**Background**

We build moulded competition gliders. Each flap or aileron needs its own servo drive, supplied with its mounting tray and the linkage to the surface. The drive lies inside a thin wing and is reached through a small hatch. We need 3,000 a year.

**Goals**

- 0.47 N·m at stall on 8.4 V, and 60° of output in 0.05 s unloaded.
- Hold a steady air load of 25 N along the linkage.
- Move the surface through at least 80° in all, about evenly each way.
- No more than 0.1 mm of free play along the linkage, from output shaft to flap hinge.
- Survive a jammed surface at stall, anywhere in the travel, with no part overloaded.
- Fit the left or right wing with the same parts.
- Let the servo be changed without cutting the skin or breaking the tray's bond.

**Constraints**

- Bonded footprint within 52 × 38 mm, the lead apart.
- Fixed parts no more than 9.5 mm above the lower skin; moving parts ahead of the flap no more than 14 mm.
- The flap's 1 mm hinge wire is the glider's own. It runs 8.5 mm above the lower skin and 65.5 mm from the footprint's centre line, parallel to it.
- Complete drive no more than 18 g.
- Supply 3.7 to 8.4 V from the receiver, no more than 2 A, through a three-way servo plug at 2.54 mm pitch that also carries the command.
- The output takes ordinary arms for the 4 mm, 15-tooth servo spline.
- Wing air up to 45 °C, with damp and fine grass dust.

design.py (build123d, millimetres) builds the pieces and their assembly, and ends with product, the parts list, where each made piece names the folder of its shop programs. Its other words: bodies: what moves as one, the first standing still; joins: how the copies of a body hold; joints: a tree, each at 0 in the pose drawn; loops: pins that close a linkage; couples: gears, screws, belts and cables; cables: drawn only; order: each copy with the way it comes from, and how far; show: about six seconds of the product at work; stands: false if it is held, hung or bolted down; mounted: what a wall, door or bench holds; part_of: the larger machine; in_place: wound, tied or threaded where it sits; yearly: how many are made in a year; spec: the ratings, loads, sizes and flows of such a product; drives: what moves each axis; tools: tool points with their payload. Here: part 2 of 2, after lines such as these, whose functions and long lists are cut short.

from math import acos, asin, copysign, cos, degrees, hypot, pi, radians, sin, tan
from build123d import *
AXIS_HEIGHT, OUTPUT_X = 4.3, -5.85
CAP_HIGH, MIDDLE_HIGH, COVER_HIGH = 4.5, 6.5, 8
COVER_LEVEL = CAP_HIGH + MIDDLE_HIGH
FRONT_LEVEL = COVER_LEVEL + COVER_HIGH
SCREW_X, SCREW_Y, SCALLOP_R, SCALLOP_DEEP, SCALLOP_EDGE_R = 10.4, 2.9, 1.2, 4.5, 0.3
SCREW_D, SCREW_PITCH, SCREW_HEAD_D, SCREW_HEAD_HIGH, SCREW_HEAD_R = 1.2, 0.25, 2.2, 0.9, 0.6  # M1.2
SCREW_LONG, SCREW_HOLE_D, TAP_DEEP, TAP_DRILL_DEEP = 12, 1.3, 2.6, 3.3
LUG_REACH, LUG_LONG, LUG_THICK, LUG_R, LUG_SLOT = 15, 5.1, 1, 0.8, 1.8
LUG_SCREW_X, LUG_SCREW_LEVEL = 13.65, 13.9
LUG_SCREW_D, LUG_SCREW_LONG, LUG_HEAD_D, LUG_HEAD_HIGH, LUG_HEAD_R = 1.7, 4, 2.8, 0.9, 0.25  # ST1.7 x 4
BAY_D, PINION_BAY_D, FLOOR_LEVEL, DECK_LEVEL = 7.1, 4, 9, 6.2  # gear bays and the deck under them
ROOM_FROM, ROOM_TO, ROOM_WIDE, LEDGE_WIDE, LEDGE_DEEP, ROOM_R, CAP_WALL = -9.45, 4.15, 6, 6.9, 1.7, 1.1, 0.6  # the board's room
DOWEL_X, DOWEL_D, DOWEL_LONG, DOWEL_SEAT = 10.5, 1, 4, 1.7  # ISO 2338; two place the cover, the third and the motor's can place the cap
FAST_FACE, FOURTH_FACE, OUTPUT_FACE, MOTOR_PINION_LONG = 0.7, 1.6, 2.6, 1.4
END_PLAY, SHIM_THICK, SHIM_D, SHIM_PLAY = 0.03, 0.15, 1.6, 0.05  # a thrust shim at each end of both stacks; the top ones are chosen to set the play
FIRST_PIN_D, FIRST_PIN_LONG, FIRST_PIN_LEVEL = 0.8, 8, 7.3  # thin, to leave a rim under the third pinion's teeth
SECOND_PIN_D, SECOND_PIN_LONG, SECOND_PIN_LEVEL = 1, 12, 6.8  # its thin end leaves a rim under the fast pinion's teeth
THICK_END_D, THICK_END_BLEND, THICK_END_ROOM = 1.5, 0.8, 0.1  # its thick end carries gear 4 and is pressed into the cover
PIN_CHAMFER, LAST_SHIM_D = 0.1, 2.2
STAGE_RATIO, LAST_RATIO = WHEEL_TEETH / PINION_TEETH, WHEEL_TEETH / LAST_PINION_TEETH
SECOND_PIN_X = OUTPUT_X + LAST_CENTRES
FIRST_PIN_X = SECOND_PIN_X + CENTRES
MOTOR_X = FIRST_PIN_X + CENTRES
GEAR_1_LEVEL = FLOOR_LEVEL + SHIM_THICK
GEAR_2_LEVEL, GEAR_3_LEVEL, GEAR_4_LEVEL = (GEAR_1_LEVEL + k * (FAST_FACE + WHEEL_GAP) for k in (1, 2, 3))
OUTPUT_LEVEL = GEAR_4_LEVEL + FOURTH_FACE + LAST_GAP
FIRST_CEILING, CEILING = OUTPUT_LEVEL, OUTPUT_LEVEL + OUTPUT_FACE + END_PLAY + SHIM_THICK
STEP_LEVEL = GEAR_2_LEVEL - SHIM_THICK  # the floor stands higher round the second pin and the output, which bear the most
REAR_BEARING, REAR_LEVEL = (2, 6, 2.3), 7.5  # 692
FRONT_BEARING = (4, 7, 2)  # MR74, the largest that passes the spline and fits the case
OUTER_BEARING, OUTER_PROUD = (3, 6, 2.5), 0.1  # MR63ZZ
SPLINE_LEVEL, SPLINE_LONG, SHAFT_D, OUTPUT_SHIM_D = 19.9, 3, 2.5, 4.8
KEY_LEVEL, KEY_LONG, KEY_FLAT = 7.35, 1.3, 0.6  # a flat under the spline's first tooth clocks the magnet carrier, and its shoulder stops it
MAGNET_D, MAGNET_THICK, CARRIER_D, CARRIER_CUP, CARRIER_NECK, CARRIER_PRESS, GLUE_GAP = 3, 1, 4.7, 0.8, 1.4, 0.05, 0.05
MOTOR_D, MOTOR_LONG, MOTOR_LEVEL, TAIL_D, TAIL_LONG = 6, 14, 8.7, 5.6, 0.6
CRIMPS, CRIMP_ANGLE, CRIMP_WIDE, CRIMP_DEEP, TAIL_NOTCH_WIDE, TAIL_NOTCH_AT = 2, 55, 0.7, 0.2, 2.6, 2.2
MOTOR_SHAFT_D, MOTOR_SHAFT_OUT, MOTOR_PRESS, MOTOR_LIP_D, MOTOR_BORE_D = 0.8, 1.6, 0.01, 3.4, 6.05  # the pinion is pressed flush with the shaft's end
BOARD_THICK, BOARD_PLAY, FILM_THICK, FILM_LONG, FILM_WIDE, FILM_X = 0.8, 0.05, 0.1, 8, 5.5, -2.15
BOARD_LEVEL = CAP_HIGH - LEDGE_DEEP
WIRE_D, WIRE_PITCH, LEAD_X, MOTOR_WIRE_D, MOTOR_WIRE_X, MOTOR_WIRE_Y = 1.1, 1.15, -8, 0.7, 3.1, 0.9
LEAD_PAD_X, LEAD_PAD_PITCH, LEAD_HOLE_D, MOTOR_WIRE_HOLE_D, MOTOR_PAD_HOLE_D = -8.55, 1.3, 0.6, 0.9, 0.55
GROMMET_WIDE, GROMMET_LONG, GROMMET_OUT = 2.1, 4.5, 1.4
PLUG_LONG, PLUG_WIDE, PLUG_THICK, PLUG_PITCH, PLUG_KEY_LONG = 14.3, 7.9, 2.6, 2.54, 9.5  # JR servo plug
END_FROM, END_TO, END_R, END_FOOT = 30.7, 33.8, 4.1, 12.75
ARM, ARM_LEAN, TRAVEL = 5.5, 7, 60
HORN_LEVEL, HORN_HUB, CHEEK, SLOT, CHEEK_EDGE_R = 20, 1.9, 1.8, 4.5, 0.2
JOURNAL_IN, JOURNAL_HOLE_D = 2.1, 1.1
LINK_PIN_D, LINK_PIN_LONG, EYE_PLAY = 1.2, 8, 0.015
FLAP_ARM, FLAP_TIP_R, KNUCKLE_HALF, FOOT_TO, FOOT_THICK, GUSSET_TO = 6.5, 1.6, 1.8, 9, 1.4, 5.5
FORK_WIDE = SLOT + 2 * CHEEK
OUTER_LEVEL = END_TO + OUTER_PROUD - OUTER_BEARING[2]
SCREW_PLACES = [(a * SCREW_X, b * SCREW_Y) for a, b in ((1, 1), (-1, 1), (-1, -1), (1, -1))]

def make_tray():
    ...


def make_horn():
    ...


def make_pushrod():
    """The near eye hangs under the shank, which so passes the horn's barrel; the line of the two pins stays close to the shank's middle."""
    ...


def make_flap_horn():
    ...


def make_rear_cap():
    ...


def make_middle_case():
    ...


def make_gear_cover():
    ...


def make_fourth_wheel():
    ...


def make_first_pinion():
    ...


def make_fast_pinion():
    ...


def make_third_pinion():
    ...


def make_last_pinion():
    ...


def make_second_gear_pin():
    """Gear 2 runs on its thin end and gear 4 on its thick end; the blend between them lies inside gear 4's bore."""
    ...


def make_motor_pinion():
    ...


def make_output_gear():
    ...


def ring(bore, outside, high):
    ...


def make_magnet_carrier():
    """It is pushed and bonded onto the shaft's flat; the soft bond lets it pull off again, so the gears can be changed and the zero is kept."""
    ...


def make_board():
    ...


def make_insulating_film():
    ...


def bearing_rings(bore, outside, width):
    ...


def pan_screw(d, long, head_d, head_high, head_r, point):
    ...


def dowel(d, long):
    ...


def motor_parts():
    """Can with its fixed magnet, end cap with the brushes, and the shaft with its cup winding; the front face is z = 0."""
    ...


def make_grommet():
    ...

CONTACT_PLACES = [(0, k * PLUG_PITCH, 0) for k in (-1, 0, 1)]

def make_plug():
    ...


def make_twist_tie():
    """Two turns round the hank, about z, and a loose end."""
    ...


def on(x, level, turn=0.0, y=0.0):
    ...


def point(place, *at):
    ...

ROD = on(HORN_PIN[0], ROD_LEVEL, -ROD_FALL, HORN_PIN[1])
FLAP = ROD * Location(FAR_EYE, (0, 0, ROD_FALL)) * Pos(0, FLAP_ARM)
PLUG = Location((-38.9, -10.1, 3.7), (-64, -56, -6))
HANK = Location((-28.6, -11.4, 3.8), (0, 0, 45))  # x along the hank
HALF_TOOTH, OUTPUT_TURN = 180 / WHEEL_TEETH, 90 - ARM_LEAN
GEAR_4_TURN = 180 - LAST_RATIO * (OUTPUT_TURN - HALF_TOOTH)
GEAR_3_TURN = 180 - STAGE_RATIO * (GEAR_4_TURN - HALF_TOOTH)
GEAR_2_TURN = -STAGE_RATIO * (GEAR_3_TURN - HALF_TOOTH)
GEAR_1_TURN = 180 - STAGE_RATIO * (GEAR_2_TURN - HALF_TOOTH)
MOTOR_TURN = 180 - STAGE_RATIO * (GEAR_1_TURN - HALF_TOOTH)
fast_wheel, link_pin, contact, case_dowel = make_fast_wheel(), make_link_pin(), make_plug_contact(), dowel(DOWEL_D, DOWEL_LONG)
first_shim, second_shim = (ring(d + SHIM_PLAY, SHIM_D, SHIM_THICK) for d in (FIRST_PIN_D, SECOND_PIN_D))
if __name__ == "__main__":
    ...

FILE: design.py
    case_screw = pan_screw(SCREW_D, SCREW_LONG, SCREW_HEAD_D, SCREW_HEAD_HIGH, SCREW_HEAD_R, 0.2)
    lug_screw = pan_screw(LUG_SCREW_D, LUG_SCREW_LONG, LUG_HEAD_D, LUG_HEAD_HIGH, LUG_HEAD_R, 0.8)
    rear_rings, front_rings, outer_rings = (bearing_rings(*size) for size in (REAR_BEARING, FRONT_BEARING, OUTER_BEARING))
    motor_can, motor_tail, motor_rotor = motor_parts()
    assembly = Compound(children=[
        Location() * make_tray(),  # Tray-1
        on(OUTPUT_X, OUTER_LEVEL) * outer_rings[1],  # Outer bearing outer ring-1
        on(OUTPUT_X, OUTER_LEVEL) * outer_rings[0],  # Outer bearing inner ring-1
        on(0, 0) * make_rear_cap(),  # Rear cap-1
        on(0, CAP_HIGH) * make_middle_case(),  # Middle case-1
        on(0, COVER_LEVEL) * make_gear_cover(),  # Gear cover-1
        *[on(x, COVER_LEVEL - DOWEL_SEAT) * case_dowel for x in (-DOWEL_X, DOWEL_X)],  # Case dowel
        on(-DOWEL_X, CAP_HIGH + DOWEL_SEAT - DOWEL_LONG) * case_dowel,  # Case dowel-3
        *[on(x, FRONT_LEVEL - SCALLOP_DEEP, 30, y) * case_screw for x, y in SCREW_PLACES],  # Case screw
        *[Location((LUG_SCREW_LEVEL, way * LUG_SCREW_X, AXIS_HEIGHT + LUG_THICK / 2), (0, 0, 30)) * lug_screw for way in (-1, 1)],  # Lug screw
        on(MOTOR_X, MOTOR_LEVEL) * motor_can,  # Motor can-1
        on(MOTOR_X, MOTOR_LEVEL) * motor_tail,  # Motor end cap-1
        on(MOTOR_X, MOTOR_LEVEL) * motor_rotor,  # Motor rotor-1
        on(MOTOR_X, MOTOR_LEVEL + MOTOR_SHAFT_OUT - MOTOR_PINION_LONG, MOTOR_TURN) * make_motor_pinion(),  # Motor pinion-1
        on(FIRST_PIN_X, FIRST_PIN_LEVEL) * dowel(FIRST_PIN_D, FIRST_PIN_LONG),  # First gear pin-1
        on(SECOND_PIN_X, SECOND_PIN_LEVEL) * make_second_gear_pin(),  # Second gear pin-1
        *[on(FIRST_PIN_X, level) * first_shim for level in (FLOOR_LEVEL, FIRST_CEILING - SHIM_THICK)],  # First gear shim
        on(SECOND_PIN_X, STEP_LEVEL) * second_shim,  # Gear shim-1
        on(SECOND_PIN_X, CEILING - SHIM_THICK) * ring(THICK_END_D + SHIM_PLAY, LAST_SHIM_D, SHIM_THICK),  # Last gear shim-1
        on(FIRST_PIN_X, GEAR_1_LEVEL, GEAR_1_TURN) * fast_wheel,  # Fast wheel-1
        on(FIRST_PIN_X, GEAR_1_LEVEL, GEAR_1_TURN) * make_first_pinion(),  # First pinion-1
        on(SECOND_PIN_X, GEAR_2_LEVEL, GEAR_2_TURN) * fast_wheel,  # Fast wheel-2
        on(SECOND_PIN_X, GEAR_2_LEVEL, GEAR_2_TURN) * make_fast_pinion(),  # Fast pinion-1
        on(FIRST_PIN_X, GEAR_3_LEVEL, GEAR_3_TURN) * fast_wheel,  # Fast wheel-3
        on(FIRST_PIN_X, GEAR_3_LEVEL, GEAR_3_TURN) * make_third_pinion(),  # Third pinion-1
        on(SECOND_PIN_X, GEAR_4_LEVEL, GEAR_4_TURN) * make_fourth_wheel(),  # Fourth wheel-1
        on(SECOND_PIN_X, GEAR_4_LEVEL, GEAR_4_TURN) * make_last_pinion(),  # Last pinion-1
        on(OUTPUT_X, OUTPUT_LEVEL, OUTPUT_TURN) * make_output_gear(),  # Output gear-1
        on(OUTPUT_X, CEILING - SHIM_THICK) * ring(FRONT_BEARING[0] + SHIM_PLAY, OUTPUT_SHIM_D, SHIM_THICK),  # Output shim-1
        on(OUTPUT_X, REAR_LEVEL) * rear_rings[1],  # Rear bearing outer ring-1
        on(OUTPUT_X, REAR_LEVEL) * rear_rings[0],  # Rear bearing inner ring-1
        on(OUTPUT_X, CEILING) * front_rings[1],  # Front bearing outer ring-1
        on(OUTPUT_X, CEILING) * front_rings[0],  # Front bearing inner ring-1
        on(OUTPUT_X, KEY_LEVEL - CARRIER_NECK - CARRIER_CUP, OUTPUT_TURN) * make_magnet_carrier(),  # Magnet carrier-1
        on(OUTPUT_X, KEY_LEVEL - CARRIER_NECK - MAGNET_THICK) * dowel(MAGNET_D, MAGNET_THICK),  # Magnet-1
        on(0, BOARD_LEVEL) * make_board(),  # Board-1
        on(FILM_X, CAP_WALL) * make_insulating_film(),  # Insulating film-1
        on(LEAD_X, 0) * make_grommet(),  # Grommet-1
        on(OUTPUT_X, HORN_LEVEL, -ARM_LEAN) * make_horn(),  # Horn-1
        ROD * make_pushrod(),  # Pushrod-1
        ROD * Pos(0, 0, FORK_WIDE / 2 - LINK_PIN_LONG) * link_pin,  # Link pin-1
        FLAP * make_flap_horn(),  # Flap horn-1
        FLAP * Pos(0, -FLAP_ARM, FORK_WIDE / 2 - LINK_PIN_LONG) * link_pin,  # Link pin-2
        PLUG * make_plug(),  # Plug-1
        *[PLUG * Pos(place) * contact for place in CONTACT_PLACES],  # Plug contact
        HANK * Location(Plane.YZ) * Rot(0, 0, 130) * Rot(180, 0, 0) * make_twist_tie(),  # Twist tie-1
    ])

# The middle wire of the flat lead, from the grommet through its hank to the plug: x, y, z, and how far the ribbon leans from upright.
LEAD = [(-4.2, -8, 4.3, 0), (-10, -7.4, 4.6, 0), (-14.7, -7, 4.6, 0), (-20.3, -8.1, 4.3, 0), (-25, -10.9, 3.8, 0), (-29, -15, 3.8, 0),
        (-28.5, -19.6, 5.2, 0), (-32.2, -18.6, 6, 0), (-32.3, -14.6, 4.6, 0), (-29.9, -14.2, 3.8, 0), (-25.7, -10.1, 3.8, 0), (-21.5, -6.9, 3.6, 0),
        (-16.2, -3.4, 3.4, 0), (-16.2, -0.4, 3.4, 0), (-22.6, -5.6, 3.5, 0), (-26.5, -9.3, 3.8, 0), (-30.7, -13.5, 3.8, 0), (-33.6, -18.2, 2, 0),
        (-37.6, -20.4, 2, 0), (-39.8, -17.6, 2.4, 0), (-35.4, -14.8, 2.6, 0), (-31.5, -12.7, 3.8, 0), (-27.3, -8.5, 3.8, 0), (-23.7, -4.6, 4.3, 45),
        (-20.4, -0.4, 4.6, 90), (-21, 1.4, 2, 90), (-25, -3.8, 2.6, 45), (-28, -7.7, 3.8, 0), (-32.2, -11.9, 3.8, 0), (-36.2, -15.2, 2.4, 0), (-39, -13.8, 2.4, 0)]


def fixed(at, way):
    return ["frame", [round(v, 3) for v in at], [round(v, 3) for v in Vector(way).normalized()]]


def lead_wire(k, finish):
    """k is 1 for the top wire, 0 for the middle one and -1 for the lowest."""
    back, mouth = (-1, 0, 0), Vector(point(PLUG, 1, 0, 0)) - PLUG.position
    start = [fixed(point(on(LEAD_PAD_X, BOARD_LEVEL, y=k * LEAD_PAD_PITCH)), back),
             *[fixed(point(on(LEAD_X, level, y=k * WIRE_PITCH)), back) for level in (CAP_WALL + 0.5, -GROMMET_OUT)]]
    entry = Vector(point(PLUG, 0, -k * PLUG_PITCH, 0))
    run = [Vector(start[-1][1]), *[Vector(x, y, z) + Vector(0, 0, k * WIRE_PITCH).rotate(Axis((0, 0, 0), HANK.x_axis.direction), lean) for x, y, z, lean in LEAD], entry]
    hank = [fixed(b, (b - a).normalized() / (b - a).length + (c - b).normalized() / (c - b).length) for a, b, c in zip(run, run[1:], run[2:])]
    return {"d": WIRE_D, "finish": finish, "through": [*start, *hank, fixed(entry, mouth), fixed(entry + mouth * 2, mouth)]}


def motor_wire(k, finish):
    tail, y = MOTOR_LEVEL - MOTOR_LONG + TAIL_LONG / 2, k * MOTOR_WIRE_Y
    bend = MOTOR_X - TAIL_NOTCH_AT - MOTOR_WIRE_X
    return {"d": MOTOR_WIRE_D, "finish": finish, "through": [
        fixed(point(on(MOTOR_WIRE_X + bend, tail, y=y)), (0, -1, 0)),
        *[fixed(point(on(MOTOR_WIRE_X, level, y=y)), (1, 0, 0)) for level in (tail + bend, 0, BOARD_LEVEL)]]}


def made(folder, material, finish):
    return {"folder": folder, "material": material, "finish": finish}


def bought(name, material, finish, **more):
    return {"bought": name, "material": material, "finish": finish, **more}


def bearing(name, kind, grams):
    return {f"{name} bearing {part} ring": bought(kind, "stainless steel", "polished steel", grams=grams * share) for part, share in (("inner", 0.3), ("outer", 0.7))}


def male(d, pitch, long):
    return [{"male": True, "d": d, "pitch": pitch, "from": [0, 0, 0], "to": [0, 0, -long]}]


def hinge(name, parent, child, place, **more):
    return {"name": name, "type": "hinge", "on": parent, "moves": child, "at": point(place), "axis": [1, 0, 0], **more}


def put(*copies, way=1, travel=25):
    """Along the output axis: from the front, or with way = -1 from the rear."""
    return {"put": list(copies), "from": [way, 0, 0], "travel": travel}


def group(name, first, *steps):
    return {"group": name, "steps": [{"put": first if isinstance(first, list) else [first]}, *steps]}


def rings(name):
    return f"{name} bearing inner ring-1", f"{name} bearing outer ring-1"


NYLON, PLAIN_NYLON, ALUMINIUM, BRASS, STEEL = "PA6-GF30", "PA6", "aluminium 6061-T6", "brass C360", "case-hardening steel 16MnCr5"
PIN_STEEL = "bearing steel 100Cr6"
ROD_PLASTIC = "PPS-GF40"
BLACK, MOTOR = "#1c1d20 plastic", "coreless motor 6 x 14, 8.4 V, 47000 rpm, stall 3.2 mNm at 1.9 A"
GEARS = {"gear 1": ["First pinion-1", "Fast wheel-1"], "gear 2": ["Fast pinion-1", "Fast wheel-2"],
         "gear 3": ["Third pinion-1", "Fast wheel-3"], "gear 4": ["Last pinion-1", "Fourth wheel-1"]}
MOTOR_PARTS, CONTACTS = ["Motor can-1", "Motor end cap-1", "Motor rotor-1"], [f"Plug contact-{k}" for k in (1, 2, 3)]
STALL_TORQUE, SLIDE_IN = 0.47, OUTER_LEVEL + JOURNAL_IN - END_FROM + 0.1

product = {
    "name": "Wing servo in an integrated-drive tray",
    "yearly": 3000,
    "part_of": "model glider's wing",
    "stands": False,
    "mounted": ["Tray-1"],
    "pieces": {
        "Tray": made("tray", NYLON, BLACK),
        "Horn": made("horn", NYLON, BLACK),
        "Pushrod": made("pushrod", ROD_PLASTIC, BLACK),
        "Flap horn": made("flap_horn", NYLON, BLACK),
        "Rear cap": made("rear_cap", ALUMINIUM, "#d3d6d8 anodised aluminium"),
        "Middle case": made("middle_case", ALUMINIUM, "#76605a anodised aluminium"),
        "Gear cover": made("gear_cover", ALUMINIUM, "#d3d6d8 anodised aluminium"),
        "Motor pinion": made("motor_pinion", BRASS, "brass"),
        "Fast wheel": made("fast_wheel", STEEL, "steel"),
        "First pinion": made("first_pinion", STEEL, "steel"),
        "Fast pinion": made("fast_pinion", STEEL, "steel"),
        "Third pinion": made("third_pinion", STEEL, "steel"),
        "Fourth wheel": made("fourth_wheel", STEEL, "steel"),
        "Last pinion": made("last_pinion", STEEL, "steel"),
        "Output gear": made("output_gear", STEEL, "steel"),
        "Second gear pin": made("second_gear_pin", PIN_STEEL, "steel"),
        "Magnet carrier": made("magnet_carrier", PLAIN_NYLON, "#ece8dc plastic"),
        "Board": made("board", "FR4", "green"),
        "Insulating film": made("insulating_film", "PET", "#c8872a plastic"),  # PET in place of polyimide
        "Motor can": bought(MOTOR, "steel", "nickel", grams=1.5),
        "Motor end cap": bought(MOTOR, "PA6", "#ece8dc plastic", grams=0.1),
        "Motor rotor": bought(MOTOR, "copper", "copper", grams=0.35),
        **bearing("Rear", "ball bearing 692, 2 x 6 x 2.3", 0.28),
        **bearing("Front", "ball bearing MR74, 4 x 7 x 2", 0.25),
        **bearing("Outer", "ball bearing MR63ZZ, 3 x 6 x 2.5", 0.28),
        "First gear pin": bought("hardened dowel pin DIN 6325 0.8 x 8", "hardened steel", "steel"),
        "Link pin": bought("hardened pin 1.2 x 8, knurled at one end", "stainless steel 420", "polished steel"),
        "Case dowel": {"bought": "ISO2338 1x4"},
        "First gear shim": bought("shim washer 0.8 x 1.6 x 0.15", "phosphor bronze", "bronze"),
        "Gear shim": bought("shim washer 1 x 1.6 x 0.15", "phosphor bronze", "bronze"),
        "Last gear shim": bought("shim washer 1.5 x 2.2 x 0.15", "phosphor bronze", "bronze"),
        "Output shim": bought("shim washer 4 x 4.8 x 0.15", "stainless steel", "steel"),
        "Magnet": bought("neodymium disc magnet 3 x 1, magnetised across its diameter", "neodymium", "nickel", grams=0.05),
        "Case screw": bought("cross-recess pan head screw M1.2 x 12 with locking patch", "steel", "nickel", threads=male(SCREW_D, SCREW_PITCH, SCREW_LONG)),
        "Lug screw": bought("cross-recess tapping screw ST1.7 x 4", "steel", "blackened steel", threads=male(LUG_SCREW_D, -0.6, LUG_SCREW_LONG)),
        "Grommet": bought("rubber grommet for a flat three-wire servo lead", "rubber", "black rubber"),
        "Plug": bought("JR servo plug, 3 ways at 2.54, 3 A", "PA6", "#26282b plastic", grams=0.2),
        "Plug contact": bought("JR servo plug, 3 ways at 2.54, 3 A", "brass", "gold", grams=0.06),
        "Twist tie": bought("plastic-coated wire twist tie", "PVC", BLACK, grams=0.08),
    },
    "bodies": {
        "frame": [],
        "output": ["Output gear-1", "Output shim-1", "Magnet carrier-1", "Magnet-1", "Horn-1", "Link pin-1", *[rings(n)[0] for n in ("Rear", "Front", "Outer")]],
        "rod": ["Pushrod-1"],
        "flap": ["Flap horn-1", "Link pin-2"],
        **GEARS,
        "rotor": ["Motor rotor-1", "Motor pinion-1"],
    },
    "joins": [
        *[[*pair, "press"] for pair in GEARS.values()],
        ["Motor pinion-1", "Motor rotor-1", "press"], ["Motor can-1", "Middle case-1", "glue"],
        *[[pin, "Middle case-1", "press"] for pin in ("First gear pin-1", "Second gear pin-1", "Case dowel-1", "Case dowel-2", "Case dowel-3")],
        ["Second gear pin-1", "Gear cover-1", "press"],
        [rings("Rear")[1], "Middle case-1", "press"], [rings("Front")[1], "Gear cover-1", "press"], [rings("Outer")[1], "Tray-1", "press"],
        # Neutral-cure silicone on the shaft's degreased end fills what play the nylon carrier has, damp or warm.
        ["Magnet carrier-1", "Output gear-1", "press"], ["Magnet carrier-1", "Output gear-1", "glue"],
        ["Magnet-1", "Magnet carrier-1", "glue"], ["Horn-1", "Output gear-1", "press"],
        ["Link pin-1", "Horn-1", "press"], ["Link pin-2", "Flap horn-1", "press"],
        ["Board-1", "Rear cap-1", "glue"], ["Insulating film-1", "Rear cap-1", "glue"], ["Grommet-1", "Rear cap-1", "snap"],
    ],
    "joints": [
        # The servo has no stop and could turn right round; in the tray its controller keeps it to this range.
        hinge("output", "frame", "output", on(OUTPUT_X, FRONT_LEVEL), range=[-TRAVEL, TRAVEL]),
        # The next two follow the linkage, by about 60 and 47 degrees each way. The flap's hinge wire is the glider's.
        hinge("horn pin", "output", "rod", ROD),
        hinge("flap", "frame", "flap", FLAP, hosted=True),
        hinge("gear 4", "frame", "gear 4", on(SECOND_PIN_X, GEAR_4_LEVEL + FOURTH_FACE)),
        hinge("gear 3", "frame", "gear 3", on(FIRST_PIN_X, GEAR_3_LEVEL + FAST_FACE)),
        hinge("gear 2", "frame", "gear 2", on(SECOND_PIN_X, GEAR_2_LEVEL + FAST_FACE)),
        hinge("gear 1", "frame", "gear 1", on(FIRST_PIN_X, GEAR_1_LEVEL + FAST_FACE)),
        hinge("rotor", "frame", "rotor", on(MOTOR_X, MOTOR_LEVEL - MOTOR_LONG / 2)),
    ],
    "loops": [{"between": ["rod", "flap"], "at": point(FLAP, 0, -FLAP_ARM, 0), "axis": [1, 0, 0]}],
    "couples": [
        {"follows": "gear 4", "drive": "output", "ratio": -LAST_RATIO, "between": ["Last pinion-1", "Output gear-1"]},
        {"follows": "gear 3", "drive": "gear 4", "ratio": -STAGE_RATIO, "between": ["Third pinion-1", "Fourth wheel-1"]},
        {"follows": "gear 2", "drive": "gear 3", "ratio": -STAGE_RATIO, "between": ["Fast pinion-1", "Fast wheel-3"]},
        {"follows": "gear 1", "drive": "gear 2", "ratio": -STAGE_RATIO, "between": ["First pinion-1", "Fast wheel-2"]},
        {"follows": "rotor", "drive": "gear 1", "ratio": -STAGE_RATIO, "between": ["Motor pinion-1", "Fast wheel-1"]},
    ],
    # 3.2 mN m x 215 x 0.75 for the greased teeth and pins = 0.52 N m at stall, which the controller caps at 0.47; 47,000 rpm / 215 = 60 degrees in 0.046 s.
    # The train's friction helps to hold, so a third of stall is held on 0.33 to 0.44 A: 0.5 to 0.8 W, and the winding 35 to 60 K above the air.
    "drives": [{"joint": "output", "by": ["Motor can-1", "Motor rotor-1"], "rated": 0.155, "peak": STALL_TORQUE, "speed": 1310, "brake": False}],
    # The payload is the flap's steady air load along the rod, which bows it by 0.1. Its buckling load is 255 N, and stall gives 85 N (50 MPa)
    # at neutral, 150 N (110 MPa) at one end of travel and 205 N at the other, where the keel leans on the tray's rail (140 MPa).
    "tools": [{"on": "Horn-1", "at": point(ROD), "payload_kg": 2.5}],
    # Rails: VBAT, 3.7 to 8.4 V and at most 1.92 A, from the receiver through the plug (3 A) and the red and brown wires (28 AWG) to J1;
    #        +3V3, 20 mA, from the regulator U3 to the controller U2 and the angle chip U1.
    # Motor: the bridge Q1 to Q4 (20 V, 2.5 A), through J2 and the thin red and blue wires; R1 is its current shunt.
    # Encoder: U1, on the board opposite the magnet. Command: the yellow wire, through R2 to U2. Heat: the thermistor R9, beside the motor, to U2.
    "cables": [
        lead_wire(1, "#5a3028 plastic"), lead_wire(0, "#d8341c plastic"), lead_wire(-1, "#e8a818 plastic"),
        motor_wire(1, "#c81e1e plastic"), motor_wire(-1, "#1e4f9c plastic"),
    ],
    "order": [
        # Each wheel goes onto its stubs up to the shoulder with anaerobic retaining compound, which fills the play of the flanks.
        *[group(name, pinion_copy, put(wheel_copy, way=-1, travel=5)) for name, (pinion_copy, wheel_copy) in GEARS.items()],
        group("motor", MOTOR_PARTS, put("Motor pinion-1")),
        # A jig holds the magnet's poles square to the carrier's flat while it is bonded, so every servo has the same coarse zero.
        group("magnet", "Magnet carrier-1", put("Magnet-1", way=-1)),
        group("cover", "Gear cover-1", put(*rings("Front"), way=-1)),
        # The board gets its boot loader through its test pads before it goes in.
        group("cap", "Rear cap-1", put("Insulating film-1"), put("Grommet-1", way=-1), put("Board-1")),
        group("linkage", "Horn-1", {"put": ["Pushrod-1"], "from": [0, 0, 1], "travel": 10}, put("Link pin-1")),
        # Pins, shims, bores and teeth get 0.1 g of synthetic lithium grease with PTFE, which also keeps rust off the gears.
        # Gear 2 and its shim go onto the second pin's thin end, where grease keeps them; the pin is started, gear 2 turned into mesh, and the pin pressed home.
        group("second pin", "Second gear pin-1", put("@gear 2", way=-1), put("Gear shim-1", way=-1)),
        # The cover is caught by the journal, then by the dowels, then by the gear pins. It is pressed home over the second pin, with an anvil under
        # the deck, and draws off again by its lugs. The motor's can gets heat paste where the cap slides over it.
        # Once the case is shut, the fine zero, the travel and the current cap are stored over the signal wire's bus, which also takes new firmware; then the horn goes on.
        group("servo", "Middle case-1", put(*rings("Rear")), put("First gear pin-1", "Case dowel-1", "Case dowel-2"),
              put("Case dowel-3", way=-1), put("@motor", way=-1), put("First gear shim-1"), put("@gear 1"), put("@second pin"), put("@gear 3"), put("@gear 4"),
              put("First gear shim-2", "Last gear shim-1"), put("Output gear-1"), put("Output shim-1"), put("@magnet", way=-1), put("@cover"),
              put("@cap", way=-1), put(*[f"Case screw-{k}" for k in (1, 2, 3, 4)]), put("@linkage")),
        {"put": ["Tray-1"]},
        put(*rings("Outer")),
        {"put": ["@servo"], "path": [[-SLIDE_IN, 0, 0], [0, 0, 20]]},
        {"put": ["Lug screw-1", "Lug screw-2"], "from": [0, 0, 1], "travel": 12},
        {"put": ["Flap horn-1"], "from": [0, 0, 1], "travel": 12},
        put("Link pin-2"),
        # The plug comes crimped to the lead, which is threaded through the grommet and soldered before the board goes in;
        # the motor's wires are soldered to its tail once the cap is on, and bedded in their holes with silicone
        {"put": ["Plug-1", *CONTACTS], "from": [0, 0, 1], "travel": 12},
        {"put": ["Twist tie-1"], "in_place": "tied"},
    ],
    "show": [
        {"move": {"output": TRAVEL}, "seconds": 1.2}, {"move": {"output": -TRAVEL}, "seconds": 2}, {"move": {"output": 25}, "seconds": 1.2},
        {"move": {"output": -25}, "seconds": 0.8}, {"move": {"output": 0}, "seconds": 0.8},
    ],
    "spec": {"grams": 14, "volts": 8.4, "watts": 16.1, "loads": [{"joint": "output", "newton_metres": STALL_TORQUE}]},
}
